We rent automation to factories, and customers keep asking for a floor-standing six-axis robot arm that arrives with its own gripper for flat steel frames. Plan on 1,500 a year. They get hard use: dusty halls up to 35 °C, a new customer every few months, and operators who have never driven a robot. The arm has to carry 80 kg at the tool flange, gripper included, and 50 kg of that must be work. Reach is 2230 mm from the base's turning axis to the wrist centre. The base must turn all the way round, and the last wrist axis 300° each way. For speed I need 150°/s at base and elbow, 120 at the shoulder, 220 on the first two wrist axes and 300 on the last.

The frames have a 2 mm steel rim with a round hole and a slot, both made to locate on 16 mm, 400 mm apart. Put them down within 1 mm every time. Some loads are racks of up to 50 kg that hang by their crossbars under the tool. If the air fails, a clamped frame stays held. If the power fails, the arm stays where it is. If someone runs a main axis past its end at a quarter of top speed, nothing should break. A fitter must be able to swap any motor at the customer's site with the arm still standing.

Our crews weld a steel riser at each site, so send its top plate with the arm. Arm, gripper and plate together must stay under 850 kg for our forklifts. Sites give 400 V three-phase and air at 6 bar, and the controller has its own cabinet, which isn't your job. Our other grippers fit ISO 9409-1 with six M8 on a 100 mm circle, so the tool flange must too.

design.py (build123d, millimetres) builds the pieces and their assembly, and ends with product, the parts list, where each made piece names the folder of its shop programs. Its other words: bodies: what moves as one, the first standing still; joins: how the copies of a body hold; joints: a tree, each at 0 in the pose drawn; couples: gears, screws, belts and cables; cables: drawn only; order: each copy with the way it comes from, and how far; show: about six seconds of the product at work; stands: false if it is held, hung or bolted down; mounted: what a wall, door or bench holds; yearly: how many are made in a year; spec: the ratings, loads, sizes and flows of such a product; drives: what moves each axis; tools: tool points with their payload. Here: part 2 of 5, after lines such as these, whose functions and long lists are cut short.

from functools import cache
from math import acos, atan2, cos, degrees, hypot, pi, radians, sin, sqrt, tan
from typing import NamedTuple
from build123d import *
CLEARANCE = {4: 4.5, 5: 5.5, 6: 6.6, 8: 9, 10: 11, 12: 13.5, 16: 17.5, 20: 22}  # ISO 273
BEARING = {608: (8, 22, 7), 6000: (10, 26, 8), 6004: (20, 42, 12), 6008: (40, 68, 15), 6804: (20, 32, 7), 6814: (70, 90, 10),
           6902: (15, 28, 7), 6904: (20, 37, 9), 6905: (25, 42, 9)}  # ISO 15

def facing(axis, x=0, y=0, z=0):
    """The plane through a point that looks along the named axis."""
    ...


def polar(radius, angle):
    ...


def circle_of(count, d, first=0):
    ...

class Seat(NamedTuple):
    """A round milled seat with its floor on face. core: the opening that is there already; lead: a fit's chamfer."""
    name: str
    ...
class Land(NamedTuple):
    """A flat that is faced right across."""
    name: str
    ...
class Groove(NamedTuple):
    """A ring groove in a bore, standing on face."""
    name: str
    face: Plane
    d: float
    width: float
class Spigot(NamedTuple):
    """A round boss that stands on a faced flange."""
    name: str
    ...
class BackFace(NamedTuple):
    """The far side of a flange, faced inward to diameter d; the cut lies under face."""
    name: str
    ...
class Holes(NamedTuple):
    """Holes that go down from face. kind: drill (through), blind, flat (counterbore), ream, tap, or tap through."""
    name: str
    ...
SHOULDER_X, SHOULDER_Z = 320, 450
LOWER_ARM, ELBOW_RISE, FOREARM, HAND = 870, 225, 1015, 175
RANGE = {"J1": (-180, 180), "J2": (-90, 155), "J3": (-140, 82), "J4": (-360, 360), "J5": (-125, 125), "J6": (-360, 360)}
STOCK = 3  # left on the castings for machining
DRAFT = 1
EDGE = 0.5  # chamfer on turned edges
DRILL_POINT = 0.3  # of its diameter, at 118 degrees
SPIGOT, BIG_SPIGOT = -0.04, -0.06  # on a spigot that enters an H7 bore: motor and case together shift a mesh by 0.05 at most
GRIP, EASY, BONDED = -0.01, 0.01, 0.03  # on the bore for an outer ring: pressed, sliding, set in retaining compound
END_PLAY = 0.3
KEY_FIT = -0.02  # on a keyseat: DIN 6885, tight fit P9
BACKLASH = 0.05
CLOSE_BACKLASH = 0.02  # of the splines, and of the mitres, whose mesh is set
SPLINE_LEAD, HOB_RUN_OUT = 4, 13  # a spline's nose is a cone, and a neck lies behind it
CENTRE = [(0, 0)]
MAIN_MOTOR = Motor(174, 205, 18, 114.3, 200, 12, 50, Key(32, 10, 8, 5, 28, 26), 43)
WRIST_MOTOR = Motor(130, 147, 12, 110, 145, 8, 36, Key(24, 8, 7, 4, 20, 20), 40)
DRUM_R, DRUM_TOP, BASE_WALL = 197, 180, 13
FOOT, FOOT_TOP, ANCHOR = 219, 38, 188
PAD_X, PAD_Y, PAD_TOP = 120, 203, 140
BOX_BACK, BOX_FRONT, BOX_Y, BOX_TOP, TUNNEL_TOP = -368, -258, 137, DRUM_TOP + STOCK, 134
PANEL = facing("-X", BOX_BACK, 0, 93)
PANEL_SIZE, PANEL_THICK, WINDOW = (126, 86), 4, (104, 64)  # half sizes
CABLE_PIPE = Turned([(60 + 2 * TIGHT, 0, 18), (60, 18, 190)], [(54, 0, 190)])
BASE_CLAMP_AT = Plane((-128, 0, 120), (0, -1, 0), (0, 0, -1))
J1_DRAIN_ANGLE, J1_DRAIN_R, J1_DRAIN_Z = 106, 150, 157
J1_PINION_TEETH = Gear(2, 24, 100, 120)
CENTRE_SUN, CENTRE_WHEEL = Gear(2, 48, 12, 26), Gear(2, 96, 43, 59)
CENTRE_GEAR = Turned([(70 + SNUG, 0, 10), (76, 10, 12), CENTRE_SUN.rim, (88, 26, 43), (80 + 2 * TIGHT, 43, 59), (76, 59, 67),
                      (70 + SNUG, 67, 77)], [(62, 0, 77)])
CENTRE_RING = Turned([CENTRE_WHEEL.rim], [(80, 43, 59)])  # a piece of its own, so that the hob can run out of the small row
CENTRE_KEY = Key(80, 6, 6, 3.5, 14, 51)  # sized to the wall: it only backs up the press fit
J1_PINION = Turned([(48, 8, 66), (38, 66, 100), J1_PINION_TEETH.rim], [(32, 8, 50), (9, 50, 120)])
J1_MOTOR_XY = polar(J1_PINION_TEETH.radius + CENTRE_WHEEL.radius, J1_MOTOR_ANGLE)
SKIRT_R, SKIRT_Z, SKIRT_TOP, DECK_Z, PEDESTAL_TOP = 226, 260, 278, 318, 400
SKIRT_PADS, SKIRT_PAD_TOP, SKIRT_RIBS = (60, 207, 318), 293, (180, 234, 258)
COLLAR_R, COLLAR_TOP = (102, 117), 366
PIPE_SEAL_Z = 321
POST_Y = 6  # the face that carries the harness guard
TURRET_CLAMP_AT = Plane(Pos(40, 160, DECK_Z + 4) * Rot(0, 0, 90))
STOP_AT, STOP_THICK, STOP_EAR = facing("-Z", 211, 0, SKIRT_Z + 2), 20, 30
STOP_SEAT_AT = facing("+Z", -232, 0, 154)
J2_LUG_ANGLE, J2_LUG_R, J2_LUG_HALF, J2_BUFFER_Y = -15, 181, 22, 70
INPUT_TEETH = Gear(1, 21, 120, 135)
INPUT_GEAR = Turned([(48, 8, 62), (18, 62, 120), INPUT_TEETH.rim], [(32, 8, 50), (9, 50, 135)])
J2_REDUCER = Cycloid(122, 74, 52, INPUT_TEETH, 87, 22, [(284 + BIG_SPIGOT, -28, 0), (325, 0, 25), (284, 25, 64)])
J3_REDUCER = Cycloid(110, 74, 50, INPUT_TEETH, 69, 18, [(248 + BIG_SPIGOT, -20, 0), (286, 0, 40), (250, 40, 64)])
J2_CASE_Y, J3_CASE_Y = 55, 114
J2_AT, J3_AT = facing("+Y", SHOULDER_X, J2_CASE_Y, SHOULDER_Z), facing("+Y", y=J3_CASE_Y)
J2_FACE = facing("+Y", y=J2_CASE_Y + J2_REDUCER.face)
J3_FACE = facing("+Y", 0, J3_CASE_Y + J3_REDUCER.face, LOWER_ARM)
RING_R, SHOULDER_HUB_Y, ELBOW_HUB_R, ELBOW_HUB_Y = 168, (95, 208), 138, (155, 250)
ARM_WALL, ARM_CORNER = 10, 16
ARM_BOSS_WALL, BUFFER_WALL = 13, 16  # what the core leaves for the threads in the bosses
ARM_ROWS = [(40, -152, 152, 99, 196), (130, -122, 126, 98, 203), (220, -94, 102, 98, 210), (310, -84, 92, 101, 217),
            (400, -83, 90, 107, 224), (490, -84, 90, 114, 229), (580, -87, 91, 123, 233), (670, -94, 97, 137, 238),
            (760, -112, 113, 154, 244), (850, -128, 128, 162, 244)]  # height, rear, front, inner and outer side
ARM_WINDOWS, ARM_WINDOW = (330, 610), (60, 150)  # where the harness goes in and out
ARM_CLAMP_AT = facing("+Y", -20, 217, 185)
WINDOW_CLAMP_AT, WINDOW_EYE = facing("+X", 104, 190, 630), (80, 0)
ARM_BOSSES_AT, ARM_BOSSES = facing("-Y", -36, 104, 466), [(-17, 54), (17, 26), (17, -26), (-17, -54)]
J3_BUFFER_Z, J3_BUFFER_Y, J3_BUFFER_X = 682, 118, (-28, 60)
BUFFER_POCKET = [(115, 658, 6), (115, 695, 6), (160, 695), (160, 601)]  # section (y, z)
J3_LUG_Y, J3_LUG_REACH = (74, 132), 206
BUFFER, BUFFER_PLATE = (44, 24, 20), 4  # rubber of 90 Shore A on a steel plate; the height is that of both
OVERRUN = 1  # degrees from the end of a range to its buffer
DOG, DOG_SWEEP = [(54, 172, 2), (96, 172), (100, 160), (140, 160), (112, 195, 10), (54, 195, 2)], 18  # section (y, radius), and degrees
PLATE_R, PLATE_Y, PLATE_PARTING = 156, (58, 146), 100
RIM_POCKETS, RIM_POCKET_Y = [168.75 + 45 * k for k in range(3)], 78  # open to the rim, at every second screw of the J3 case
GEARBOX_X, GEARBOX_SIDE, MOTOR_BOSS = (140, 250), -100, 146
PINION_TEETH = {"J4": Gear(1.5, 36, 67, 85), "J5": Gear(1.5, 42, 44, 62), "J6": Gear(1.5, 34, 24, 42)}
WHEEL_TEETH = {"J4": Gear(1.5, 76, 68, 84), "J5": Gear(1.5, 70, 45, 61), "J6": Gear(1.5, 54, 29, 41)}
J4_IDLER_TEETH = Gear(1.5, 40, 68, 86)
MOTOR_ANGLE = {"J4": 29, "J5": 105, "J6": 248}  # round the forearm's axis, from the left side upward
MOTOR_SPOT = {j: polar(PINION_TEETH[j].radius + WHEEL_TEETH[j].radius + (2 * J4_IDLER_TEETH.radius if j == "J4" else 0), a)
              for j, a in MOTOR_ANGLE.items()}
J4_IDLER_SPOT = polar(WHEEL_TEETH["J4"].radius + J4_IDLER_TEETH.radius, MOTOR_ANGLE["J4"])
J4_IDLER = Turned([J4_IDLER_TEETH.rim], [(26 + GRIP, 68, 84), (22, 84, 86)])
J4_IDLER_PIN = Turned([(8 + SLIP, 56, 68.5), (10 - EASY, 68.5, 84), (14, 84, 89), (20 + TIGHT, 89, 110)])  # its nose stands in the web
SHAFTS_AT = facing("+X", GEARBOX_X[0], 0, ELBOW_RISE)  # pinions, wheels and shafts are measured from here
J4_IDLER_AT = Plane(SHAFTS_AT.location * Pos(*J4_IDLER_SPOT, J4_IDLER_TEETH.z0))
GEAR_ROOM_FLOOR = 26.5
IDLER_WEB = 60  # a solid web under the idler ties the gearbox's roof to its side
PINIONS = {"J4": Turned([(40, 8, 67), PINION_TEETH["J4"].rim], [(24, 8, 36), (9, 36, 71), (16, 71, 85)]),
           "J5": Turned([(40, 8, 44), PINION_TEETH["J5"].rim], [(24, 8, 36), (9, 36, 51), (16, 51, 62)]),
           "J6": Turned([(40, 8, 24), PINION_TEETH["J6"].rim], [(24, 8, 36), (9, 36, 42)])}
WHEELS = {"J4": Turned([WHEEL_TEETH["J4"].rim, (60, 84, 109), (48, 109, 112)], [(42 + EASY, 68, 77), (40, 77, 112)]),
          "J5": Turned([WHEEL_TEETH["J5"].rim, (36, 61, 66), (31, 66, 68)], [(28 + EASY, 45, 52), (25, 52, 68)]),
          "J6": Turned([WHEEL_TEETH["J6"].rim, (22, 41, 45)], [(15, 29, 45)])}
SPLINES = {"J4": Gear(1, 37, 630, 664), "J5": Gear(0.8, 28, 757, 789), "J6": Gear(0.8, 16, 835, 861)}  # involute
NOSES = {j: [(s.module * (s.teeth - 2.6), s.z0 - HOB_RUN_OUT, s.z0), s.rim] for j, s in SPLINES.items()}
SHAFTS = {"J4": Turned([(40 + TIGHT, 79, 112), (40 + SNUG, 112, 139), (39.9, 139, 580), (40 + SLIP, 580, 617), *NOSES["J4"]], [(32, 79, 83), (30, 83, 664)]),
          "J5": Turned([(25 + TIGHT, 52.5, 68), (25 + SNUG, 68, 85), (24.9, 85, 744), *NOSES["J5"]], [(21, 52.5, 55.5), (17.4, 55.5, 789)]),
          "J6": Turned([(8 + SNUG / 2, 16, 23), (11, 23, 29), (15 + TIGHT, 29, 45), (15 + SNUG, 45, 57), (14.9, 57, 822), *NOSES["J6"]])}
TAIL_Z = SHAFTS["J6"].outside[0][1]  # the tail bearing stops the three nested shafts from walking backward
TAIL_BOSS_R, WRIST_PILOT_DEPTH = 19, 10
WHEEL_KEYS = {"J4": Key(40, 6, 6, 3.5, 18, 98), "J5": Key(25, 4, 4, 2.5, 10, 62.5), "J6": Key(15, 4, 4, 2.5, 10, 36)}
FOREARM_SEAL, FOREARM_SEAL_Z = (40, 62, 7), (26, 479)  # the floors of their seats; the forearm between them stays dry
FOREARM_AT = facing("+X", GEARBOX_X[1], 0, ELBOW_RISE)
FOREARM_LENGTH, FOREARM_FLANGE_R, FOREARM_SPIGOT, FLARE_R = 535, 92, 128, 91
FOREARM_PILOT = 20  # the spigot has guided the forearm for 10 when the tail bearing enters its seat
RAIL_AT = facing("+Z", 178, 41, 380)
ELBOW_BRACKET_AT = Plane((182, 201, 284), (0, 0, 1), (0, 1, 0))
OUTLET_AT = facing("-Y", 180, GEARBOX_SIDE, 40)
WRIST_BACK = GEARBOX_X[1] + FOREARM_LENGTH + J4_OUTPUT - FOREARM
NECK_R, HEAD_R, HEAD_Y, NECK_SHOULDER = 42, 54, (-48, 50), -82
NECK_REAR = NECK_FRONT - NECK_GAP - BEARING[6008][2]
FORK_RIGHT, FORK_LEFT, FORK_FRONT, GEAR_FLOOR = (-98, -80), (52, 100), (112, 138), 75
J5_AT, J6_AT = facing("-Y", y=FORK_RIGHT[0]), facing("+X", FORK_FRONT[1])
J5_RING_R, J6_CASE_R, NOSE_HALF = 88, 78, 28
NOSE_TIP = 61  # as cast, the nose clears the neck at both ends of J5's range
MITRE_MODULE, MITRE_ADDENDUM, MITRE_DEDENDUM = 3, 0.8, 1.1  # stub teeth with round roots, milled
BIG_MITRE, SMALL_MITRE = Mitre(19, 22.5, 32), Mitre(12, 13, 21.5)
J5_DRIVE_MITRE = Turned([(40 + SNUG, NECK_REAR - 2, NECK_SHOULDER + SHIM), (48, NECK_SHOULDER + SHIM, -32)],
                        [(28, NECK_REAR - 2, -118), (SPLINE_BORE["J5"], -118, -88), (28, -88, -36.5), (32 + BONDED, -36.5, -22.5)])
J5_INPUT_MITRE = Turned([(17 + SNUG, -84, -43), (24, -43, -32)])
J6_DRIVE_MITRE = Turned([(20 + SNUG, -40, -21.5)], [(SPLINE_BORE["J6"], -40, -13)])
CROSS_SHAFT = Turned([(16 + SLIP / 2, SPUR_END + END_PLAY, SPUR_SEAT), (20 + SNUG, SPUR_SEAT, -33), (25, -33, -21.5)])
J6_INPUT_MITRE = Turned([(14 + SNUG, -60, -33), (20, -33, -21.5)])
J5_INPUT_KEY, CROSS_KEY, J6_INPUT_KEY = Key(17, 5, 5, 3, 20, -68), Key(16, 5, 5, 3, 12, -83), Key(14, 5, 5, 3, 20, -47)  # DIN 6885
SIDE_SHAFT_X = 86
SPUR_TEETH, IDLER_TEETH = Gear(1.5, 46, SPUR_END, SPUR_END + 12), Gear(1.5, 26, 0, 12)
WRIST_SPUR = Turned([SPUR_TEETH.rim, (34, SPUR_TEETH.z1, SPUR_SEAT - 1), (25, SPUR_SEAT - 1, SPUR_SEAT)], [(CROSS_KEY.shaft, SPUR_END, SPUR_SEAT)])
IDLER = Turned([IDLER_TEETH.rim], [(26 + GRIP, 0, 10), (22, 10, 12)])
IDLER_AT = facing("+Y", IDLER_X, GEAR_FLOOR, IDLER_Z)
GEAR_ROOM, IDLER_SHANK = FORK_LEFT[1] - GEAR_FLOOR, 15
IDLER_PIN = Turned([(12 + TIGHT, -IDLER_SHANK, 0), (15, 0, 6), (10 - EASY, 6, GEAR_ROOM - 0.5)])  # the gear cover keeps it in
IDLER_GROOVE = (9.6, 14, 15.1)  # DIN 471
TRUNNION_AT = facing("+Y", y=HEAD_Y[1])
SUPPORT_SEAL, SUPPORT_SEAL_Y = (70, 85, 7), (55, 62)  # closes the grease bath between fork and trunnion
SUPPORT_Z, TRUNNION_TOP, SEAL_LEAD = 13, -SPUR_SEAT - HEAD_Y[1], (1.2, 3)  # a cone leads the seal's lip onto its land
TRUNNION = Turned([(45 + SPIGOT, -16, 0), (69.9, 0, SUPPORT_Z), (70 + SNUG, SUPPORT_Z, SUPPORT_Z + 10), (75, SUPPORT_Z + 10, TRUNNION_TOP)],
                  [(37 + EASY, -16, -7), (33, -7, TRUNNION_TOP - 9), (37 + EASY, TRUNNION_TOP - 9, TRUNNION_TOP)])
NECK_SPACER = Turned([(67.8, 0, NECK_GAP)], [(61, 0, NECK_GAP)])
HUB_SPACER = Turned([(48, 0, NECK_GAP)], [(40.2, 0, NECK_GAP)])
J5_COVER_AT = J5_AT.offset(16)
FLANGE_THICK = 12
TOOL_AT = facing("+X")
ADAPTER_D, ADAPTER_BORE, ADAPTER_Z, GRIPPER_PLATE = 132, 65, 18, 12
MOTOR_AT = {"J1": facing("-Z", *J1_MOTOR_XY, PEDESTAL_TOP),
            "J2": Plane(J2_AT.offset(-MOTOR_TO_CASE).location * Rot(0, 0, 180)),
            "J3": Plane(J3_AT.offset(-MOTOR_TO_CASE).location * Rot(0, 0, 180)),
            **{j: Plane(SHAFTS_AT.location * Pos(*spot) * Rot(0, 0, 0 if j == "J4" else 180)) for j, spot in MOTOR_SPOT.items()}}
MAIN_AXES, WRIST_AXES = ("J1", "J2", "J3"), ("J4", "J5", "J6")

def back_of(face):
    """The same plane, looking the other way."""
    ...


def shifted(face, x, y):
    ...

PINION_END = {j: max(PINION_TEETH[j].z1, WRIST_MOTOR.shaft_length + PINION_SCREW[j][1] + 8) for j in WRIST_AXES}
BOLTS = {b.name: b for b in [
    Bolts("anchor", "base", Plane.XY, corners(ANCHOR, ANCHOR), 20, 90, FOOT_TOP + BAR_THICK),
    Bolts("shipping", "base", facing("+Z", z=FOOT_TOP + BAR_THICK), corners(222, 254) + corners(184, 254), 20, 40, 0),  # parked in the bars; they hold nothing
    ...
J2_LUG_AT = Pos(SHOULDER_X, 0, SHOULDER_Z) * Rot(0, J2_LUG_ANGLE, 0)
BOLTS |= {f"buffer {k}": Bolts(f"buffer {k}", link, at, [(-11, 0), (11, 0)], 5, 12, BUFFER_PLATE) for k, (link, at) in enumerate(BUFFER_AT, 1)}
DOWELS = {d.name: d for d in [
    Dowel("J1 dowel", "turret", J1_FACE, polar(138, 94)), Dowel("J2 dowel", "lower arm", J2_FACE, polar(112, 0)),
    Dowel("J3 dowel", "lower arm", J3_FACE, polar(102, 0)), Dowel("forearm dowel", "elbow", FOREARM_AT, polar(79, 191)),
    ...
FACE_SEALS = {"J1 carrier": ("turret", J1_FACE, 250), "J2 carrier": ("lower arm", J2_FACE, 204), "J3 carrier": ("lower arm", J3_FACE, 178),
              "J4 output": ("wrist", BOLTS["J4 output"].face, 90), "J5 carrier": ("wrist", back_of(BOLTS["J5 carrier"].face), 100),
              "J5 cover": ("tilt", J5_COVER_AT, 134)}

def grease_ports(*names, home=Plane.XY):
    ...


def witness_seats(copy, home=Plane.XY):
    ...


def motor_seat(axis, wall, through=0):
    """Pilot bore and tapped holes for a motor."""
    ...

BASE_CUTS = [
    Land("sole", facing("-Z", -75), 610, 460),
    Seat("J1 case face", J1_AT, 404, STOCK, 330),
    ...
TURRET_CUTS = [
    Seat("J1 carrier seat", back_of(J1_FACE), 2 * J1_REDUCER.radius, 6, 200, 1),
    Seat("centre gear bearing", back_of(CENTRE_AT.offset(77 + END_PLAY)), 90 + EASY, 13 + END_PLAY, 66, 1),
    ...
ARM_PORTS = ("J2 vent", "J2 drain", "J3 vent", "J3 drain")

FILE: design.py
LOWER_ARM_CUTS = [
    Seat("J2 carrier seat", back_of(J2_FACE), 2 * J2_REDUCER.radius, 6, 144, 1), DOWELS["J2 dowel"].hole(1),
    Seat("elbow clearance", facing("-Y", 0, ELBOW_HUB_Y[0], LOWER_ARM), 2 * PLATE_R + 10, 24, 248),
    Seat("J3 carrier seat", back_of(J3_FACE), 2 * J3_REDUCER.radius, 6, 134, 1), DOWELS["J3 dowel"].hole(1),
    Seat("shoulder cover face", BOLTS["shoulder cover"].face, 312, STOCK + 1, 256), BOLTS["shoulder cover"].tapped(),
    Seat("elbow cover face", BOLTS["elbow cover"].face, 280, STOCK + 1, 222), BOLTS["elbow cover"].tapped(),
    BOLTS["J2 carrier"].sunk(5), BOLTS["J2 carrier"].clear(), BOLTS["J3 carrier"].sunk(5), BOLTS["J3 carrier"].clear(),
    Land("clamp pad", ARM_CLAMP_AT, 70, 40), BOLTS["arm clamp"].tapped(),
    BOLTS["buffer 3"].tapped(), BOLTS["buffer 4"].tapped(), *grease_ports(*ARM_PORTS),
    BOLTS["window clamp"].tapped(), Holes("equipment holes", ARM_BOSSES_AT, ARM_BOSSES, 8, 28, "tap through"), *witness_seats("Lower arm-1"),
]
ELBOW_CUTS = [
    Seat("reducer room", J3_AT, 288, PLATE_Y[1] - J3_CASE_Y, 236, 1),
    Seat("J3 spigot bore", J3_AT.offset(-21), 248, 21, 228, 1), BOLTS["J3 case"].sunk(34), BOLTS["J3 case"].clear().reversed(),
    Seat("J3 motor face", back_of(MOTOR_AT["J3"]), 242, STOCK, 104), *motor_seat("J3", 18),
    Land("side face", facing("-Y", 168, GEARBOX_SIDE, 32), 94, 246), BOLTS["outlet plate"].tapped(),
    Land("forearm face", shifted(FOREARM_AT, 15, 0), 226, 194),
    Seat("forearm spigot bore", FOREARM_AT.offset(-FOREARM_PILOT - 1), FOREARM_SPIGOT, FOREARM_PILOT + 1, 118, 1),
    Holes("idler boss", FOREARM_AT, [J4_IDLER_SPOT], 19.5, GEARBOX_X[1] - J4_IDLER_AT.origin.X, "flat"),
    Holes("idler pin", FOREARM_AT, [J4_IDLER_SPOT], 20, 22, "ream"), Holes("idler pin's nose", J4_IDLER_AT, CENTRE, 8, 13, "ream"),
    Groove("O-ring groove", FOREARM_AT.offset(-5.9), FOREARM_SPIGOT + 3, 2.8),
    Seat("tail bearing", SHAFTS_AT.offset(TAIL_Z - END_PLAY), BEARING[608][1] + EASY, GEAR_ROOM_FLOOR - TAIL_Z + END_PLAY, 0, 2),
    Holes("tail relief", SHAFTS_AT.offset(TAIL_Z + 7), CENTRE, 17, 8, "flat"),
    BOLTS["forearm"].tapped(), DOWELS["forearm dowel"].hole(-1),
    *[Land(j + " motor face", back_of(MOTOR_AT[j]), 135, 135, 25) for j in WRIST_AXES],
    *[cut for j in WRIST_AXES for cut in motor_seat(j, WRIST_PILOT_DEPTH)],
    Land("rail pad", RAIL_AT, 60, 100), BOLTS["rail"].tapped(),
    Land("bracket pad", ELBOW_BRACKET_AT, 86, 40), BOLTS["elbow bracket"].tapped(),
    BOLTS["clip 1"].tapped(through=15), BOLTS["clip 2"].tapped(through=15),
    *grease_ports("J3", "gearbox", "gearbox vent"), *witness_seats("Elbow housing-1"),
]
FOREARM_CUTS = [
    Seat("spigot end", facing("-Z", z=-FOREARM_PILOT), 140, STOCK, 98),
    Spigot("spigot", facing("-Z"), FOREARM_SPIGOT + BIG_SPIGOT, FOREARM_PILOT, 2 * FOREARM_FLANGE_R + 8),
    BackFace("screw face", facing("-Z", z=BOLTS["forearm"].grip), 141, 2 * FOREARM_FLANGE_R + 8),
    Seat("shaft bearing", facing("-Z", z=17), 68 + EASY, 15, 52, 0.5),
    *[Seat("shaft seal", facing(side + "Z", z=z), FOREARM_SEAL[1], 9, 52, 0.5) for side, z in zip("-+", FOREARM_SEAL_Z)],
    BOLTS["forearm"].clear(FOREARM_AT).reversed(), DOWELS["forearm dowel"].hole(1, FOREARM_AT),
    Seat("J4 case face", facing("+Z", z=FOREARM_LENGTH), 2 * FLARE_R + 6, STOCK, 128),
    Seat("J4 spigot bore", facing("+Z", z=FOREARM_LENGTH - 31), 140, 31, 130, 1), BOLTS["J4 case"].tapped(FOREARM_AT),
    *grease_ports("J4", "J4 vent", home=FOREARM_AT), *witness_seats("Forearm-1", FOREARM_AT),
]
WRIST_BODY_CUTS = [
    Seat("J4 output face", facing("-X", WRIST_BACK), 162, 2 * STOCK, 68),
    Seat("J4 pilot bore", facing("-X", WRIST_BACK + 5), 80, 5, 68, 0.5),
    Seat("neck bearings", facing("-X", NECK_SHOULDER), 68 + EASY, NECK_SHOULDER - NECK_REAR + 12, 56, 0),
    Seat("way for the mitre", facing("-X", NECK_SHOULDER + 8), 63, 8, 56),
    BackFace("screw face", facing("-X", WRIST_BACK + BOLTS["J4 output"].grip), 117, 164), BOLTS["J4 output"].clear().reversed(), DOWELS["J4 dowel"].hole(1),
    Seat("J5 carrier face", BOLTS["J5 carrier"].face, 2 * HEAD_R + 4, STOCK, 52),
    Seat("J5 pilot bore", BOLTS["J5 carrier"].face.offset(-20), 63, 20, 52, 0.5), BOLTS["J5 carrier"].tapped(),
    Seat("trunnion face", TRUNNION_AT, 2 * HEAD_R + 4, STOCK, 36),
    Seat("trunnion bore", TRUNNION_AT.offset(-22), 45, 22, 36, 0.5), BOLTS["trunnion"].tapped(), *witness_seats("Wrist body-1"),
]
SIDE_SHAFT_AT = facing("+Y", SIDE_SHAFT_X)
TILT_CUTS = [
    Land("J5 case face", shifted(J5_AT, 26, 0), 236, 184),
    Seat("J5 case bore", J5_AT.offset(-19), 140, 19, 130, 1), BOLTS["J5 case"].tapped(through=18),
    Land("gear cover face", shifted(BOLTS["gear cover"].face, 37, 0), 214, 164), BOLTS["gear cover"].tapped(),
    Seat("cross gear room", facing("+Y", y=GEAR_FLOOR), 96, GEAR_ROOM, 74),
    Seat("side gear room", SIDE_SHAFT_AT.offset(GEAR_FLOOR), 78, GEAR_ROOM),
    Seat("way between the rooms", facing("+Y", 48, GEAR_FLOOR), 30, GEAR_ROOM),
    Seat("idler room", IDLER_AT, 48, GEAR_ROOM), Holes("idler pin", IDLER_AT, CENTRE, 12, IDLER_SHANK + 0.5, "ream"),
    # The support bearing's ring floats, and the reducer alone locates the fork.
    Seat("support bearing", facing("+Y", y=SUPPORT_SEAL_Y[1]), 90 + EASY, GEAR_FLOOR - SUPPORT_SEAL_Y[1], 74, 0.5),
    Seat("support seal", facing("+Y", y=SUPPORT_SEAL_Y[0]), *SUPPORT_SEAL[1:], 74, 0.5),
    Seat("side shaft bearings", SIDE_SHAFT_AT.offset(34), 42 + EASY, GEAR_FLOOR - 34, 30, 0.5), Seat("side mitre room", SIDE_SHAFT_AT.offset(9), 40.2, 25),
    Groove("circlip groove", SIDE_SHAFT_AT.offset(58), 44.5, 1.85),  # DIN 472
    Land("J6 case face", J6_AT, 210, 170), Seat("J6 spigot bore", J6_AT.offset(-17), 124, 17, 0, 1),
    Seat("J6 mitre room", facing("+X", 94), 44, 27), BOLTS["J6 case"].tapped(), *grease_ports("J6"), *witness_seats("Tilting housing-1"),
]


# ---------------------------------------------------------------- sketches and features

UP = (Align.CENTER, Align.CENTER, Align.MIN)
DOWN = (Align.CENTER, Align.CENTER, Align.MAX)
CUT = Mode.SUBTRACT
SIDE_VIEW = Plane.XZ  # sketches in (x, z); heights on it run toward -Y


def outline(points):
    """A sketch through corners (x, y) or (x, y, radius)."""
    with BuildSketch(mode=Mode.PRIVATE) as sketch:
        flat = [p[:2] for p in points]
        anticlockwise = sum(a[0] * b[1] - a[1] * b[0] for a, b in zip(flat, flat[1:] + flat[:1])) > 0
        Polygon(*(flat if anticlockwise else flat[::-1]), align=None)
        for x, y, radius in (p for p in points if len(p) > 2 and p[2]):
            fillet(sketch.vertices().sort_by_distance((x, y, 0))[0], radius)
    return sketch.sketch


def oblong(x0, x1, y0, y1, radius=0):
    return outline([(x0, y0, radius), (x1, y0, radius), (x1, y1, radius), (x0, y1, radius)])


def centred(length, width, radius=0):
    return oblong(-length / 2, length / 2, -width / 2, width / 2, radius)


def regular(sides, across_flats, radius=0):
    return outline([(*p, radius) for p in circle_of(sides, across_flats / cos(pi / sides), 180 / sides)])


def slab(sketch, z0, z1, plane=Plane.XY, mode=Mode.ADD, edge=0):
    """Extrudes a sketch between two heights over a plane; edge rounds both ends."""
    with BuildPart(mode=Mode.PRIVATE) as body:
        extrude(Pos(0, 0, z0) * sketch, z1 - z0, dir=(0, 0, 1))
        if edge:
            levels = body.edges().group_by(Axis.Z)
            fillet(levels[0] + levels[-1], edge)
    add(plane.location * body.part, mode=mode)


def rods(d, z0, z1, plane=Plane.XY, spots=CENTRE, mode=Mode.ADD):
    with Locations(plane.offset(z0)), Locations(*spots):
        Cylinder(d / 2, z1 - z0, align=UP, mode=mode)


def spun(points, plane=Plane.XY, mode=Mode.ADD):
    """Revolves an outline of (radius, height) about the plane's normal."""
    revolve(Plane(plane.origin, plane.x_dir, -plane.y_dir) * outline(points), Axis(plane.origin, plane.z_dir), mode=mode)


def tiers(*sections, plane=Plane.XY, mode=Mode.ADD):
    """A ruled loft through (height, sketch) pairs."""
    loft([plane.offset(z) * sketch for z, sketch in sections], ruled=True, mode=mode)


def pad(x0, x1, y0, y1, z0, z1, radius, edge=0, plane=Plane.XY):
    """A cast block that narrows upward by the draft, with a rounded top edge."""
    lean = (z1 - z0) * tan(radians(DRAFT))
    with BuildPart(mode=Mode.PRIVATE) as body:
        tiers((z0, oblong(x0, x1, y0, y1, radius)), (z1, oblong(x0 + lean, x1 - lean, y0 + lean, y1 - lean, radius)))
        if edge:
            fillet(body.edges().group_by(Axis.Z)[-1], edge)
    add(plane.location * body.part)


def blend(body, radius):
    """Rounds the inside corners where the last feature meets the casting."""
    fillet(body.edges(Select.NEW), radius)


def contour(steps, way):
    """(radius, height) along turned steps, with every standing corner chamfered. way: 1 outside, -1 in a bore."""
    points = []
    for k, (d, z0, z1) in enumerate(steps):
        before, after = (way * (d - steps[n][0]) / 2 > 2 * EDGE + EASY if 0 <= n < len(steps) else True for n in (k - 1, k + 1))
        if way < 0 and d == CLEARANCE[8]:  # a screw's hole stays as drilled
            before = after = False
        points += [(d / 2 - way * EDGE, z0), (d / 2, z0 + EDGE)] if before else [(d / 2, z0)]
        points += [(d / 2, z1 - EDGE), (d / 2 - way * EDGE, z1)] if after else [(d / 2, z1)]
    return points


def turned(piece, outside=None):
    outside = outside or contour(piece.outside, 1)
    inside = contour(piece.inside, -1) or [(0, outside[0][1]), (0, outside[-1][1])]
    spun(outside + inside[::-1])


def machine(*cuts):
    """Takes seats, lands, grooves and holes out of the piece. Threads are plain, at the major diameter."""
    for cut in cuts:
        if isinstance(cut, Land):
            slab(centred(cut.length, cut.width, cut.corner), 0, 2 * STOCK + 2, cut.face, CUT)
        elif isinstance(cut, Groove):
            rods(cut.d, 0, cut.width, cut.face, mode=CUT)
        elif isinstance(cut, BackFace):
            spun([(cut.d / 2, 0), (cut.flange / 2, 0), (cut.flange / 2, -cut.width), (cut.d / 2, -cut.width)], cut.face, CUT)
        elif isinstance(cut, Spigot):
            r, top = cut.d / 2, cut.height
            spun([(r, 0), (cut.flange / 2, 0), (cut.flange / 2, top), (r - 1, top), (r, top - 1)], cut.face, CUT)
        elif isinstance(cut, Seat):
            r = cut.d / 2
            mouth = [(r, cut.height - cut.lead), (r + cut.lead, cut.height)] if cut.lead else [(r, cut.height)]
            spun([(0, 0), (r, 0), *mouth, (0, cut.height)], cut.face, CUT)
        else:
            rods(cut.d, -cut.depth, 0, cut.face, cut.spots, CUT)
            if cut.kind in ("tap", "ream"):
                d, depth = cut.drill
                rods(d, -depth, -cut.depth, cut.face, cut.spots, CUT)
            for spot in cut.spots if cut.kind == "blind" else []:
                spun([(0, -cut.depth), (cut.d / 2, -cut.depth), (0, -cut.depth - DRILL_POINT * cut.d)], shifted(cut.face, *spot), CUT)

def thinning(gear):
    return CLOSE_BACKLASH if gear in SPLINES.values() else BACKLASH


def half_tooth(module, teeth, radius, thinned):
    """Half the angle that an involute tooth fills at this radius, in degrees."""
    pressure = radians(20)
    roll = acos(min(module * teeth / 2 * cos(pressure) / radius, 1))
    return degrees((pi * module / 2 - thinned) / (module * teeth) + tan(pressure) - pressure - tan(roll) + roll)


def flank(gear, thinned):
    """Radius and half angle of a tooth at the foot of its involute, its pitch circle and its tip."""
    foot = max(gear.radius - 1.25 * gear.module, gear.radius * cos(radians(20)))
    return [(r, half_tooth(gear.module, gear.teeth, r, thinned)) for r in (foot, gear.radius, gear.radius + 1.05 * gear.module)]


def cut_slots(gear, sides, phase):
    """Cuts one slot for each tooth, from the root circle outward; sides are three (radius, half angle)."""
    root = gear.radius - 1.25 * gear.module
    with BuildSketch(mode=Mode.PRIVATE) as gap:
        with BuildLine():
            left, right = (ThreePointArc(*[polar(r, side * a) for r, a in sides]) for side in (1, -1))
            Polyline(left @ 0, *[polar(root, side * sides[0][1]) for side in (1, -1) if sides[0][0] > root + 0.05], right @ 0)
            ThreePointArc(left @ 1, (sides[-1][0], 0), right @ 1)
        make_face()
    with BuildSketch(mode=Mode.PRIVATE) as gaps:
        with PolarLocations(0, gear.teeth, phase):
            add(gap.sketch)
    extrude(Pos(0, 0, gear.z0) * gaps.sketch, gear.z1 - gear.z0, dir=(0, 0, 1), mode=CUT)


def cut_teeth(gear):
    """Cuts spur teeth into a rim; a tooth stands on +X."""
    cut_slots(gear, [(r, 180 / gear.teeth - a) for r, a in flank(gear, thinning(gear))], 180 / gear.teeth)


def spline_space(spline):
    """The side of a space in a splined bore: a tooth before it is thinned."""
    return flank(spline, 0)


def spline_bore(spline, z0, z1):
    cut_slots(spline._replace(z0=z0, z1=z1), spline_space(spline), 0)


def mitre_point(gear, rise, side=0):
    """A point on the heel of a mitre gear, rise above the pitch cone and side off the XZ plane."""
    pitch_radius = MITRE_MODULE * gear.teeth / 2
    return Vector(pitch_radius + rise / sqrt(2), side, -pitch_radius + rise / sqrt(2))


def mitre_gap(gear):
    """Flank, root and flank of the gap on +X, at the heel (Tredgold's equivalent spur gear)."""
    teeth = gear.teeth * sqrt(2)
    radius = MITRE_MODULE * teeth / 2
    side_of_gap = [polar(r, 180 / teeth - half_tooth(MITRE_MODULE, teeth, r, CLOSE_BACKLASH))
                   for r in (radius + k * MITRE_MODULE for k in (MITRE_ADDENDUM + 0.1, 0.1, -0.6))]
    left, right = ([mitre_point(gear, x - radius, side * y) for x, y in side_of_gap] for side in (1, -1))
    root = [left[-1], mitre_point(gear, -MITRE_DEDENDUM * MITRE_MODULE), right[-1]]
    return [Edge.make_three_point_arc(*points) for points in (left, root, right[::-1])]


def mitre_contour(gear, shank):
    """The turned blank: shank, back cone, face cone."""
    tip = mitre_point(gear, MITRE_ADDENDUM * MITRE_MODULE)
    return [*contour(shank.outside, 1)[:-2], (shank.outside[-1][0] / 2, -gear.back), (tip.X - tip.Z - gear.back, -gear.back),
            (tip.X, tip.Z), (-tip.X / tip.Z * gear.front, -gear.front)]


def mitre(gear, shank):
    turned(shank, mitre_contour(gear, shank))
    edges = mitre_gap(gear)
    heel = Wire([*edges, Edge.make_line(edges[-1] @ 1, edges[0] @ 0)])
    gap = Solid.make_loft([heel.scale(f, about=(0, 0, 0)) for f in (0.55, 1.1)], ruled=True)
    with PolarLocations(0, gear.teeth, 180 / gear.teeth):
        add(gap, mode=CUT)


def key_shape(key, fit=0):
    with BuildSketch(mode=Mode.PRIVATE) as sketch:
        SlotOverall(key.length + fit, key.width + fit, rotation=90)
    return sketch.sketch


def key_face(key):
    return facing("+X", key.floor, 0, key.z)


def keyseat(key):
    slab(key_shape(key, KEY_FIT), 0, key.height, key_face(key), CUT)


def keyway(key, z0, z1):
    slab(oblong(0, key.roof, -key.width / 2, key.width / 2), z0, z1, mode=CUT)


def seal_groove(d, z, cord):
    """An O-ring groove in a spigot, for a squeeze of a fifth."""
    spun([(d / 2 - 0.8 * cord, z - 0.7 * cord), (d / 2 + 1, z - 0.7 * cord), (d / 2 + 1, z + 0.7 * cord), (d / 2 - 0.8 * cord, z + 0.7 * cord)], mode=CUT)


def face_groove(name, home):
    """The groove for one of the face seals, for a squeeze of a fifth."""
    _, face, bore = FACE_SEALS[name]
    r = bore / 2 + 1
    spun([(r - 1.4, -1.6), (r + 1.4, -1.6), (r + 1.4, 0), (r - 1.4, 0)], Plane(home.location.inverse() * face.location), CUT)


# ---------------------------------------------------------------- castings

@cache
def base_body():
    with BuildPart() as body:
        spun([(0, -STOCK), (DRUM_R + 3, -STOCK), (DRUM_R - 0.5, DRUM_TOP + STOCK), (169, DRUM_TOP + STOCK), (168, 166, 3),
              (46, 166), (44, 171), (0, 171)])
        pad(-PAD_X, PAD_X, -PAD_Y - 2, PAD_Y + 2, -STOCK, PAD_TOP, 10, 7)
        blend(body, 8)
        pad(BOX_FRONT - 20, -100, -BOX_Y + 4, BOX_Y - 4, -STOCK, TUNNEL_TOP, 10, 7)
        blend(body, 8)
        pad(-FOOT + 8, FOOT - 8, -FOOT + 12, FOOT - 12, -STOCK, 20, 30, 5)
        blend(body, 8)
        for x, y in BOLTS["anchor"].spots:
            pad(*sorted((x * 0.62, x * FOOT / ANCHOR)), *sorted((y * 0.62, y * FOOT / ANCHOR)), -STOCK, FOOT_TOP - 3, 22, 4)
            blend(body, 3)
            spun([(0, 20), (29, 20), (28, FOOT_TOP + STOCK), (0, FOOT_TOP + STOCK)], facing("+Z", x, y))
            blend(body, 2)
        back = BOX_BACK - STOCK
        tiers((-STOCK, oblong(back - 2.8, BOX_FRONT, -BOX_Y - 2, BOX_Y + 2, 9)),
              (TUNNEL_TOP - 2, oblong(back - 0.8, BOX_FRONT - 2.5, -BOX_Y + 0.5, BOX_Y - 0.5, 9)),
              (BOX_TOP, oblong(back, -306, -BOX_Y + 2, BOX_Y - 2, 9)))
        pad(-358, -316, -BOX_Y - 6, 0, -STOCK, 148, 5, 3)
        blend(body, 3)
        pad(-27, 45, -32, 32, -24, 0, 8, 3, STOP_SEAT_AT)  # rib for the stop block
        pad(-354, -304, 0, BOX_Y + 10, -STOCK, BOX_TOP - 1, 5, 3)
    return body.part


@cache
def base_room():
    """Open below and toward the connector plate."""
    with BuildPart() as room:
        spun([(0, -10), (DRUM_R - BASE_WALL + 2, -10), (DRUM_R - BASE_WALL, 122, 10), (166, 140, 8), (160, 152, 6), (50, 152, 6), (42, 142, 3), (27, 142, 3), (27, 190), (0, 190)])
        slab(outline([(-344, -10), (-120, -10), (-120, TUNNEL_TOP - BASE_WALL), (-268, TUNNEL_TOP - BASE_WALL, 10), (-312, 170, 8), (-344, 170, 8)]),
             -BOX_Y + 15, BOX_Y - 15, SIDE_VIEW)
        slab(centred(2 * WINDOW[0], 2 * WINDOW[1], 10), -28, 12, PANEL)
        tiers((-33, centred(54, 18, 5)), (0, centred(44, 14, 5)), plane=BASE_CLAMP_AT, mode=CUT)  # rib for the harness clamp
        tiers((146, oblong(J1_DRAIN_R - 10, 190, -10, 10, 6)), (153, oblong(J1_DRAIN_R - 14, 190, -14, 14, 8)), plane=Plane(Rot(0, 0, J1_DRAIN_ANGLE)), mode=CUT)
    return room.part


def harness_collar():
    """The wall round the harness, which sweeps up from the pedestal to the post."""
    inner, outer = COLLAR_R
    with BuildPart() as wall:
        section = outline([(inner - 1, 310), (outer + 2, 310), (outer, 440, 5), (inner, 440, 5)])
        revolve(Plane(Rot(0, 0, 163) * SIDE_VIEW.location) * section, Axis.Z, 92)
        slab(outline([(-96, 450), (-62, COLLAR_TOP, 30), (140, COLLAR_TOP), (140, 450)]), 0, 150, Plane(Rot(0, 0, 215) * facing("+X").location), CUT)
    return wall.part


@cache
def turret_body():
    with BuildPart() as body:
        spun([(0, SKIRT_Z), (SKIRT_R + 0.5, SKIRT_Z), (SKIRT_R, SKIRT_TOP, 5), (204, SKIRT_TOP + 1, 10), (182, DECK_Z, 10),
              (62, DECK_Z, 5), (60, PIPE_SEAL_Z + 15, 4), (0, PIPE_SEAL_Z + 15)])
        add(harness_collar())
        blend(body, 5)
        pedestal = facing("+Z", *J1_MOTOR_XY)
        spun([(0, SKIRT_TOP), (73, SKIRT_TOP), (70, 372, 8), (80, 382), (0, 382)], pedestal)
        blend(body, 2)
        slab(centred(182, 182, 18), 378, PEDESTAL_TOP + STOCK, pedestal, edge=2)
        blend(body, 8)
        for angle in SKIRT_PADS:
            pad(170, 214, -36, 36, SKIRT_TOP - 4, SKIRT_PAD_TOP, 10, 5, Plane(Rot(0, 0, angle)))
            blend(body, 5)
        for angle in SKIRT_RIBS:
            tiers((SKIRT_TOP - 2, oblong(150, 219, -17, 17, 8)), (DECK_Z - 3, oblong(150, 188, -12, 12, 8)), plane=Plane(Rot(0, 0, angle)))
            blend(body, 8)
        slab(outline([(100, 264), (222, 264), (284, 286), (345, 290), (345, 600), (235, 585), (165, 490, 60), (148, 372, 90), (100, 316)]),
             -50, 36, SIDE_VIEW)  # web under the J2 ring
        tiers((266, oblong(110, 208, -92, 46, 20)), (320, oblong(135, 250, -56, 46, 20)), (380, oblong(160, 240, -34, 46, 20)))
        spun([(0, -45), (RING_R - 6, -45, 16), (RING_R, -10), (RING_R, J2_CASE_Y + STOCK), (0, J2_CASE_Y + STOCK)],
             facing("+Y", SHOULDER_X, 0, SHOULDER_Z))
        slab(outline([(8, 150), (52, 150), (52, 171), (92, 171, 3), (92, 222, 6), (14, 222, 8)]),
             -J2_LUG_HALF, J2_LUG_HALF, Plane(J2_LUG_AT * facing("+X").location))  # stop lug
        blend(body, 2)
        slab(outline([(-166, 300), (-56, 300), (-76, 370, 40), (-79, 502, 8), (-122, 502, 14), (-143, 450, 20), (-146, 350, 40)]),
             -40, -POST_Y - 2, SIDE_VIEW, edge=4)  # harness post
        slab(centred(40, 80, 8), -8, STOCK, BOLTS["guard"].face)
        spun([(0, -36), (10, -36, 4), (12, -4), (0, -4)], shifted(STOP_AT, *BOLTS["stop dog"].spots[1]))  # boss over the stop dog's outer screw
        pad(-24, 22, -15, 15, -20, STOCK, 6, plane=TURRET_CLAMP_AT)
        blend(body, 3)
    return body.part


def motor_bosses(axis, radius=20):
    """Leaves metal round the motor's screws, so that their holes stay out of the grease."""
    for spot in BOLTS[axis + " motor"].spots:
        spun([(0, 8), (radius + 2, 8), (radius, 32, 4), (0, 32)], shifted(MOTOR_AT[axis], *spot), CUT)


@cache
def turret_room():
    """The J1 gear room and the J2 grease room; the J2 motor's recess."""
    with BuildPart() as room:
        spun([(0, 250), (149, 250), (149, 263), (103, 263), (103, 303, 4), (35, 303), (35, 345), (0, 345)])
        spun([(0, 269), (32, 269), (32, 306), (54, 320), (54, 410), (0, 410)], facing("+Z", *J1_MOTOR_XY))
        spun([(0, -100), (134, -100), (124, -10, 4), (54, -10), (54, 14), (118, 14, 6), (118, 29), (139, 29), (139, 65), (0, 65)],
             facing("+Y", SHOULDER_X, 0, SHOULDER_Z))
        motor_bosses("J2")
        slab(outline([(184, 290, 6), (226, 286, 20), (246, 295, 3), (210, 318, 60), (184, 346, 5)]), -62, -14, SIDE_VIEW)  # pocket in the web
        for start, sweep in ((25, 28), (67, 101), (182, 43), (239, 109)):  # recesses under the skirt
            revolve(Plane(Rot(0, 0, start) * SIDE_VIEW.location) * outline([(159, 250), (160, 300, 5), (175, 300, 5), (190, 268), (190.5, 250)]), Axis.Z, sweep)
    return room.part


def arm_section(z, x0, x1, y0, y1, wall=0):
    """A box section with rounded corners, crowned toward the parting plane x = 0."""
    crown, radius = 2.5, ARM_CORNER - wall / 2
    x0, x1, y0, y1 = x0 + wall, x1 - wall, y0 + wall, y1 - wall
    return Plane.XY.offset(z) * outline([(0, y0), (x1, y0 + crown, radius), (x1, y1 - crown, radius), (0, y1),
                                         (x0, y1 - crown, radius), (x0, y0 + crown, radius)])


def j2_dog(side, end):
    """The arm's dog for one end of J2's range; its face lies flat on the buffer there."""
    face = J2_LUG_HALF + BUFFER[2]
    with BuildPart() as dog:
        revolve(Plane(Rot(0, side * 11, 0) * facing("+X").location) * outline(DOG), Axis((0, 0, 0), (0, side, 0)), DOG_SWEEP)
        split(bisect_by=Plane((side * face, 0, 0), z_dir=(side, 0, 0)))
    return Rot(0, J2_LUG_ANGLE - end + side * OVERRUN, 0) * dog.part


def j3_strike(k):
    """The elbow's side view as it meets the rear (0) or front (1) buffer: x is 0 on the rubber's face, and y is 0 on the axis."""
    side = 2 * k - 1
    return Plane(Rot(0, -RANGE["J3"][k] - side * OVERRUN, 0) * Pos(J3_BUFFER_X[k] + side * BUFFER[2], 0, 0) * SIDE_VIEW.location)


@cache
def lower_arm_body():
    with BuildPart() as body:
        loft([arm_section(*row) for row in ARM_ROWS])
        inner, outer = SHOULDER_HUB_Y
        spun([(0, inner), (RING_R, inner, 4), (RING_R, 170, 40), (152, outer + STOCK, 4), (0, outer + STOCK)], facing("+Y"))
        blend(body, 20)
        inner, outer = ELBOW_HUB_Y
        spun([(0, inner - STOCK), (ELBOW_HUB_R, inner - STOCK, STOCK), (ELBOW_HUB_R, outer + STOCK, 14), (0, outer + STOCK)], facing("+Y", z=LOWER_ARM))
        blend(body, 20)
        for side, end in zip((1, -1), RANGE["J2"]):
            add(j2_dog(side, end))
        slab(outline([(105, 654, 8), (105, 705, 4), (160, 705), (160, 620), (132, 620)]), *J3_BUFFER_X, facing("+X"))  # buffer boss
        blend(body, 4)
        slab(centred(60, 32, 6), -14, STOCK, ARM_CLAMP_AT)
        blend(body, 3)
        tiers(*[(x, outline([(210, 410 + draft), (233 - draft, 410 + draft, 3), (239 - draft, 528 - draft, 3), (216, 528 - draft)]))
                for x, draft in ((-74, 2), (0, 0), (74, 2))], plane=facing("+X"))  # pad for equipment, left undrilled
        tiers(*[(x, outline([(232, 704 + draft), (246 - draft, 704 + draft, 3), (247 - draft, 728 - draft, 3), (232, 728 - draft)]))
                for x, draft in ((-86, 2), (0, 0), (86, 2))], plane=facing("+X"))  # rib under the elbow's hub
        pad(-22, 22, -16, 16, -16, 0, 6, plane=WINDOW_CLAMP_AT)
        blend(body, 3)
        for spot in ARM_BOSSES:
            spun([(0, -16), (20, -16), (11, -6, 8), (9, 0, 2), (0, 0)], shifted(ARM_BOSSES_AT, *spot))
    return body.part


def buffer_pocket():
    """The hollow of the buffers' boss, open to the inside of the arm."""
    with BuildPart() as pocket:
        for end in (J3_BUFFER_X[0] + BUFFER_WALL, J3_BUFFER_X[1] - BUFFER_WALL):
            extrude(facing("+X") * outline(BUFFER_POCKET), end, taper=DRAFT)
        ends = pocket.edges().group_by(Axis.X)
        fillet(ends[0] + ends[-1], 4)
    return pocket.part


@cache
def lower_arm_room():
    """The hollow of the arm and of its bosses, its two windows, and the recesses of the hubs."""
    with BuildPart() as room:
        loft([arm_section(*row, ARM_WALL) for row in ARM_ROWS[1:-1]])
        rods(2 * RING_R - 12, 0, 300, facing("+Y"), mode=CUT)
        rods(2 * PLATE_R + 30, 0, 300, facing("+Y", z=LOWER_ARM), mode=CUT)
        slab(centred(60, 50, 6), -24, 0, ARM_CLAMP_AT, CUT)
        add(buffer_pocket())
        for spot in ARM_BOSSES:
            spun([(0, -16), (17, -16), (4.5, 0, 4), (0, 0)], shifted(ARM_BOSSES_AT.offset(-ARM_BOSS_WALL), *spot))
        for z in ARM_WINDOWS:
            slab(centred(*ARM_WINDOW, 28), 180, 270, facing("+Y", z=z))
        spun([(0, 90), (147, 90), (146, 123, 2), (120, 123), (117, 126), (75, 126), (72, 142, 5), (0, 142)], facing("+Y"))
        spun([(0, 161), (128, 161, 4), (131, 220), (0, 220)], facing("+Y"))
        spun([(0, 140), (128, 140), (128, 182, 2), (108, 182), (105, 185), (70, 185), (67, 200, 5), (0, 200)], facing("+Y", z=LOWER_ARM))
        spun([(0, 217), (113, 217, 1.5), (114, 275), (0, 275)], facing("+Y", z=LOWER_ARM))
    return room.part


@cache
def elbow_body():
    depth = GEARBOX_X[1] - GEARBOX_X[0]
    with BuildPart() as body:
        right, left = PLATE_Y
        spun([(0, right - 9), (118, right - 9), (120, right), (PLATE_R - 1, right, 14), (PLATE_R, PLATE_PARTING), (PLATE_R - 1, left, 3), (0, left)], facing("+Y"))
        near, far = J3_LUG_Y
        slab(outline([(0, -125), (0, -J3_LUG_REACH, 5), (-14, -J3_LUG_REACH, 8), (-66, -140, 12), (-56, -95)]), -far, -near, j3_strike(0), edge=3)  # rear stop lug
        blend(body, 2)
        slab(outline([(40, -140), (70, -139, 20), (205, -6, 30), (245, 108), (245, 160), (60, 130)]), -102, -right - 4, SIDE_VIEW)  # lower web
        slab(outline([(120, 22), (246, 108, 10), (246, 200), (228, 250), (146, 250), (140, 205, 30), (50, 140)]),
             -left + 4, -right - 3, SIDE_VIEW, edge=3)  # upper web
        slab(outline([(0, -160), (0, -213, 5), (58, -226), (58, -160)]), -far, -near, j3_strike(1), edge=3)  # front stop lug
        slab(outline([(127, -84, 4), (206, -8, 30), (208, 112, 20), (180, 150), (144, 150), (144, 94), (127, 94, 6)]),
             -right - 10, -GEARBOX_SIDE + STOCK, SIDE_VIEW)  # chin under the gearbox
        slab(outline([(180, -8), (202, -8), (244, 108, 20), (244, 170), (180, 170)]), -right - 9, 56, SIDE_VIEW, edge=4)  # keel
        tiers((-right - 8, outline([(63, -134), (70, -141), (150, -66), (142, -57)])),
              (-10, outline([(108, -90), (116, -99), (150, -66), (142, -57)])),
              (90, outline([(124, -75), (132, -83), (150, -66), (142, -57)])), plane=SIDE_VIEW)  # gusset below the J3 motor
        for axis, spot in MOTOR_SPOT.items():
            tiers((2, centred(MOTOR_BOSS, MOTOR_BOSS, 22)), (36, centred(MOTOR_BOSS, MOTOR_BOSS, 24)), (PINION_END[axis] + 14, centred(94, 94, 44)),
                  plane=shifted(SHAFTS_AT, *spot))
            slab(centred(132, 132, 24), -STOCK, 6, shifted(SHAFTS_AT, *spot))
        spun([(0, 3), (76, 3), (76, 66, 20), (FOREARM_FLANGE_R, 84, 10), (FOREARM_FLANGE_R, depth + STOCK), (0, depth + STOCK)], SHAFTS_AT)
        spun([(0, 20), (47, 20), (44, depth + STOCK - 1, 8), (0, depth + STOCK - 1)], shifted(SHAFTS_AT, *J4_IDLER_SPOT))
        slab(outline([(143, 140), (200, 140), (200, 352), (176, 366), (143, 366)]), -78, -24, SIDE_VIEW)  # between the motors
        slab(oblong(180, 243, 150, 200), -70, -30, SIDE_VIEW)
        tiers((-56, centred(30, 80, 8)), (-12, centred(50, 90, 8)), (STOCK, centred(50, 90, 8)), plane=RAIL_AT)
        slab(centred(80, 34, 6), -26, STOCK + 1, ELBOW_BRACKET_AT)
        for angle in RIM_POCKETS:
            tiers((-RIM_POCKET_Y, oblong(122.5, 170, -15, 15, 8)), (2 - right, oblong(121.5, 171, -18, 18, 9)),
                  plane=Plane(SIDE_VIEW.location * Rot(0, 0, angle)), mode=CUT)
    return body.part


def elbow_pockets():
    """The dry hollow of chin and keel, open to the front and walled off from the gears."""
    with BuildPart() as room:
        slab(outline([(154, -46, 4), (194, 2, 20), (195, 100, 6), (154, 100)]), -90, -GEARBOX_SIDE - 14, SIDE_VIEW)
        slab(outline([(160, 10), (196, 10), (232, 110, 8), (218, 126), (218, 152, 6), (160, 152)]), -89, 44, SIDE_VIEW)
        slab(outline([(162, 72, 6), (232, 118, 8), (218, 130), (218, 216, 6), (162, 216, 6)]), -130, -74, SIDE_VIEW)
        slab(oblong(139, 170, -30, 82, 6), -44, -GEARBOX_SIDE - 14, SIDE_VIEW)
        slab(oblong(-32, 44, 22, 88, 12), 190, 250, facing("+X"))
        slab(centred(44, 20, 8), -24, 0, shifted(OUTLET_AT, 4, 8), CUT)
        spun([(0, 0), (65, 0), (65, 36, 14), (39, PINION_END["J6"] + 12, 8), (0, PINION_END["J6"] + 12)], MOTOR_AT["J6"], CUT)
        motor_bosses("J6", 13)
    return room.part


@cache
def elbow_room():
    """The J3 reducer's room and the grease bath of the wrist gears."""
    toward_j4 = Plane(SHAFTS_AT.location * Rot(0, 0, MOTOR_ANGLE["J4"]))
    with BuildPart() as room:
        spun([(0, 40), (54, 40), (54, 68), (115, 68, 4), (116, 96), (121, 96), (121, 117), (141, 117), (141, 165), (0, 165)], facing("+Y"))
        motor_bosses("J3")
        slab(outline([(146, 66, 3), (148, 150), (134, 186, 5), (80, 142, 4), (122, 108, 60)]), -150, -80, SIDE_VIEW)  # pocket in the upper web
        spun([(0, GEAR_ROOM_FLOOR), (61.5, GEAR_ROOM_FLOOR, 5), (61.5, 120), (0, 120)], SHAFTS_AT)
        spun([(0, IDLER_WEB), (36, IDLER_WEB, 5), (35, 89, 2), (0, 89)], shifted(SHAFTS_AT, *J4_IDLER_SPOT))
        slab(oblong(20, 87, -34, 34), 62, 88.5, toward_j4)  # the idler's way in
        for axis, spot in MOTOR_SPOT.items():
            end = PINION_END[axis] + 4
            spun([(0, -10), (52, -10), (52, 18), (56, 20), (56, 32, 10), (35, end, 3), (0, end)], shifted(SHAFTS_AT, *spot))
        spun([(0, -10), (11, -10), (6.8, 2), (0, 2)], J4_IDLER_AT, CUT)  # the boss that the idler is laid on
        rods(2 * TAIL_BOSS_R, WRIST_PILOT_DEPTH + 1, GEAR_ROOM_FLOOR, SHAFTS_AT, mode=CUT)  # boss round the tail bearing
        add(elbow_pockets())
    return room.part


@cache
def forearm_body():
    start, end = -FOREARM_PILOT - STOCK, FOREARM_LENGTH + STOCK
    with BuildPart() as body:
        spun([(0, start), (67, start), (67, -STOCK, 3), (FOREARM_FLANGE_R, -STOCK), (FOREARM_FLANGE_R, 16), (70, 20, 2), (66, 50, 60), (61, 250),
              (56, 442, 30), (FLARE_R, 484, 30), (FLARE_R, end), (0, end)])
        for z, top in ((130, 76), (340, 72)):  # bosses for equipment, left undrilled
            spun([(0, 50), (20, 50), (16, top, 3), (0, top + 0.5)], facing("+Y", z=z))
            blend(body, 8)
    return body.part


@cache
def forearm_room():
    with BuildPart() as room:
        spun([(0, -32), (55, -32), (52, 2, 4), (28, 2), (28, 30), (59, 32, 6), (58, 58), (53, 250), (48, 446, 30), (68, 472, 4),
              (28, 475), (28, 488), (67, 488, 2), (67, FOREARM_LENGTH + 10), (0, FOREARM_LENGTH + 10)])
    return room.part


@cache
def wrist_body_body():
    with BuildPart() as body:
        spun([(0, WRIST_BACK - STOCK), (78, WRIST_BACK - STOCK), (78, WRIST_BACK + 20), (54, WRIST_BACK + 25, 4), (NECK_R, -142, 40),
              (NECK_R, 0), (0, 0)], facing("+X"))
        right, left = HEAD_Y
        spun([(0, right - STOCK), (HEAD_R, right - STOCK), (HEAD_R, left + STOCK), (0, left + STOCK)], facing("+Y"))
        blend(body, 8)
    return body.part


@cache
def wrist_body_room():
    with BuildPart() as room:
        spun([(0, WRIST_BACK - 10), (36, WRIST_BACK - 10), (35, NECK_REAR - 12), (31.5, NECK_REAR - 6), (31, -88), (29, -86), (29, -77), (34.5, -74),
              (34.5, -26), (31.5, -10), (0, -10)], facing("+X"))
        spun([(0, -60), (28, -60), (28, -34), (34, -34), (34, 32, 3), (19.5, 32), (19.5, 60), (0, 60)], facing("+Y"))
    return room.part


def fork_outline(radius, front):
    """An arm of the fork, from the J5 axis to the front block."""
    with BuildSketch(mode=Mode.PRIVATE) as sketch:
        with BuildLine():
            Polyline((0, -radius), (100, -76), (front, -76), (front, 76), (100, 76), (0, radius))
            ThreePointArc((0, radius), (-radius, 0), (0, -radius))
        make_face()
    return sketch.sketch


@cache
def tilt_body():
    back, front = FORK_FRONT
    with BuildPart() as body:
        slab(fork_outline(J5_RING_R, front - 2), FORK_RIGHT[0] - STOCK, FORK_RIGHT[1], facing("+Y"), edge=2)
        slab(fork_outline(66, front - 2), FORK_LEFT[0], FORK_LEFT[1] + STOCK, facing("+Y"), edge=2)
        slab(oblong(FORK_RIGHT[0] + 2, FORK_LEFT[1] - 2, -80, 80, 14), back, front + STOCK, facing("+X"), edge=2.5)
        blend(body, 2)
        tip, r = NOSE_TIP, NOSE_HALF - 1
        slab(outline([(tip, -NOSE_HALF, r), (back + 4, -NOSE_HALF), (back + 4, NOSE_HALF), (tip, NOSE_HALF, r)]),
             -29, FORK_LEFT[0] + 8, facing("+Y"), edge=5)  # nose over the last mitre pair
        slab(outline([(back + 2, -84), (back + 2, -48), (78, -84)]), -30, 30)  # gusset
    return body.part


@cache
def tilt_room():
    with BuildPart() as room:
        rods(134, -110, -70, facing("+Y"))
        rods(78, 45, 110, facing("+Y"))
        rods(90, GEAR_FLOOR + STOCK, 110, facing("+Y"))
        rods(72, GEAR_FLOOR + STOCK, 110, SIDE_SHAFT_AT)
        rods(36, 12, 110, SIDE_SHAFT_AT)
        rods(38, -41, 0, J6_AT)
        rods(118, -14, 12, J6_AT)
    return room.part


def casting(body, room, cuts):
    with BuildPart() as piece:
        add(body)
        add(room, mode=CUT)
        machine(*cuts)
    return piece.part


def make_base():
    return casting(base_body(), base_room(), BASE_CUTS)


def make_turret():
    return casting(turret_body(), turret_room(), TURRET_CUTS)


def make_lower_arm():
    return casting(lower_arm_body(), lower_arm_room(), LOWER_ARM_CUTS)


def make_elbow_housing():
    return casting(elbow_body(), elbow_room(), ELBOW_CUTS)


def make_forearm():
    return casting(forearm_body(), forearm_room(), FOREARM_CUTS)


def make_wrist_body():
    return casting(wrist_body_body(), wrist_body_room(), WRIST_BODY_CUTS)


def make_tilting_housing():
    return casting(tilt_body(), tilt_room(), TILT_CUTS)


# ---------------------------------------------------------------- gears and shafts

def key_relief(motor):
    """The undercut (diameter, from, to) at the floor of a pinion's bore, into which the slotting tool runs out."""
    key = motor.key
    return round(2 * key.roof + 1), key.z + key.length / 2 + 1, motor.shaft_length


def motor_gear(blank, teeth, motor):
    """A pinion whose blind keyed bore sits on a motor's shaft."""
    with BuildPart() as piece:
        turned(blank)
        rods(*key_relief(motor), mode=CUT)
        keyway(motor.key, 0, key_relief(motor)[1])
        cut_teeth(teeth)
    return piece.part


def keyed_wheel(blank, teeth, key):
    with BuildPart() as piece:
        turned(blank)
        keyway(key, *blank.inside[-1][1:])
        cut_teeth(teeth)
    return piece.part


def plain(steps, *cuts):
    with BuildPart() as piece:
        turned(steps)
        machine(*cuts)
    return piece.part


def shaft_contour(axis):
    (neck, _, _), (d, _, end) = NOSES[axis]
    return [*contour(SHAFTS[axis].outside, 1)[:-2], (d / 2, end - SPLINE_LEAD), (neck / 2, end)]


def drive_shaft(axis):
    with BuildPart() as piece:
        turned(SHAFTS[axis], shaft_contour(axis))
        keyseat(WHEEL_KEYS[axis])
        cut_teeth(SPLINES[axis])
    return piece.part


def shanked_mitre(gear, shank, key, *cuts):
    with BuildPart() as piece:
        mitre(gear, shank)
        keyseat(key)
        machine(*cuts)
    return piece.part


def bored_mitre(gear, hub, spline):
    with BuildPart() as piece:
        mitre(gear, hub)
        spline_bore(spline, *min(hub.inside)[1:])
    return piece.part


def make_j1_pinion():
    return motor_gear(J1_PINION, J1_PINION_TEETH, MAIN_MOTOR)


def make_input_gear():
    return motor_gear(INPUT_GEAR, INPUT_TEETH, MAIN_MOTOR)


def make_centre_gear():
    with BuildPart() as piece:
        turned(CENTRE_GEAR)
        cut_teeth(CENTRE_SUN)
        keyseat(CENTRE_KEY)
    return piece.part


def make_centre_wheel():
    return keyed_wheel(CENTRE_RING, CENTRE_WHEEL, CENTRE_KEY)

def make_j4_pinion():
    return motor_gear(PINIONS["J4"], PINION_TEETH["J4"], WRIST_MOTOR)


def make_j5_pinion():
    return motor_gear(PINIONS["J5"], PINION_TEETH["J5"], WRIST_MOTOR)


def make_j6_pinion():
    return motor_gear(PINIONS["J6"], PINION_TEETH["J6"], WRIST_MOTOR)


def make_j4_wheel():
    return keyed_wheel(WHEELS["J4"], WHEEL_TEETH["J4"], WHEEL_KEYS["J4"])


def make_j5_wheel():
    return keyed_wheel(WHEELS["J5"], WHEEL_TEETH["J5"], WHEEL_KEYS["J5"])


def make_j6_wheel():
    return keyed_wheel(WHEELS["J6"], WHEEL_TEETH["J6"], WHEEL_KEYS["J6"])


def make_j4_shaft():
    return drive_shaft("J4")


def make_j5_shaft():
    return drive_shaft("J5")


def make_j6_shaft():
    return drive_shaft("J6")


def make_j5_drive_mitre():
    return bored_mitre(BIG_MITRE, J5_DRIVE_MITRE, SPLINES["J5"])


def make_j5_input_mitre():
    return shanked_mitre(BIG_MITRE, J5_INPUT_MITRE, J5_INPUT_KEY)


def make_j6_drive_mitre():
    return bored_mitre(SMALL_MITRE, J6_DRIVE_MITRE, SPLINES["J6"])


CROSS_SHAFT_HOLE = BOLTS["cross gear"].tapped()


def make_cross_shaft():
    return shanked_mitre(SMALL_MITRE, CROSS_SHAFT, CROSS_KEY, CROSS_SHAFT_HOLE)


def make_j6_input_mitre():
    return shanked_mitre(SMALL_MITRE, J6_INPUT_MITRE, J6_INPUT_KEY)


def make_wrist_spur_gear():
    return keyed_wheel(WRIST_SPUR, SPUR_TEETH, CROSS_KEY)


def idler(blank, teeth):
    with BuildPart() as piece:
        turned(blank)
        cut_teeth(teeth)
    return piece.part


def make_idler_gear():
    return idler(IDLER, IDLER_TEETH)


def make_j4_idler():
    return idler(J4_IDLER, J4_IDLER_TEETH)


# ---------------------------------------------------------------- turned pieces

TRUNNION_HOLES = [BOLTS["trunnion"].sunk(5.5, TRUNNION_AT), BOLTS["trunnion"].clear(TRUNNION_AT)]
J5_COVER_HOLES = [BOLTS["J5 case"].sunk(7, J5_COVER_AT), BOLTS["J5 case"].clear(J5_COVER_AT, depth=7), *grease_ports("wrist", home=J5_COVER_AT)]
FLANGE_HOLES = [BOLTS["tool flange"].sunk(6.5, TOOL_AT), BOLTS["tool flange"].clear(TOOL_AT), BOLTS["tool"].tapped(through=FLANGE_THICK),
                DOWELS["tool dowel"].hole(-1)._replace(depth=FLANGE_THICK), DOWELS["J6 dowel"].hole(1, TOOL_AT)._replace(depth=FLANGE_THICK).reversed(),
                *witness_seats("Tool flange-1", TOOL_AT)]
INSULATOR_HOLES = [Holes("tool", facing("-Z"), BOLTS["tool"].spots, 9, ADAPTER_Z), DOWELS["tool dowel"].hole(1),
                   *[DOWELS[f"adapter dowel {k}"].hole(-1) for k in (1, 2)]]


def make_cable_pipe():
    return plain(CABLE_PIPE)


def grooved_pin(steps, groove, outside=None):
    d, z0, z1 = groove
    with BuildPart() as piece:
        turned(steps, outside)
        spun([(d / 2, z0), (d, z0), (d, z1), (d / 2, z1)], mode=CUT)
    return piece.part


def make_idler_pin():
    return grooved_pin(IDLER_PIN, IDLER_GROOVE)


def make_j4_idler_pin():
    return plain(J4_IDLER_PIN)


def trunnion_contour():
    points, (rise, length) = contour(TRUNNION.outside, 1), SEAL_LEAD
    land = TRUNNION.outside[1][0] / 2
    return [*points[:3], (land - rise, 0), (land, length), *points[5:]]


def make_trunnion():
    with BuildPart() as piece:
        turned(TRUNNION, trunnion_contour())
        machine(*TRUNNION_HOLES)
    return piece.part


def make_neck_spacer():
    return plain(NECK_SPACER)


def make_hub_spacer():
    return plain(HUB_SPACER)
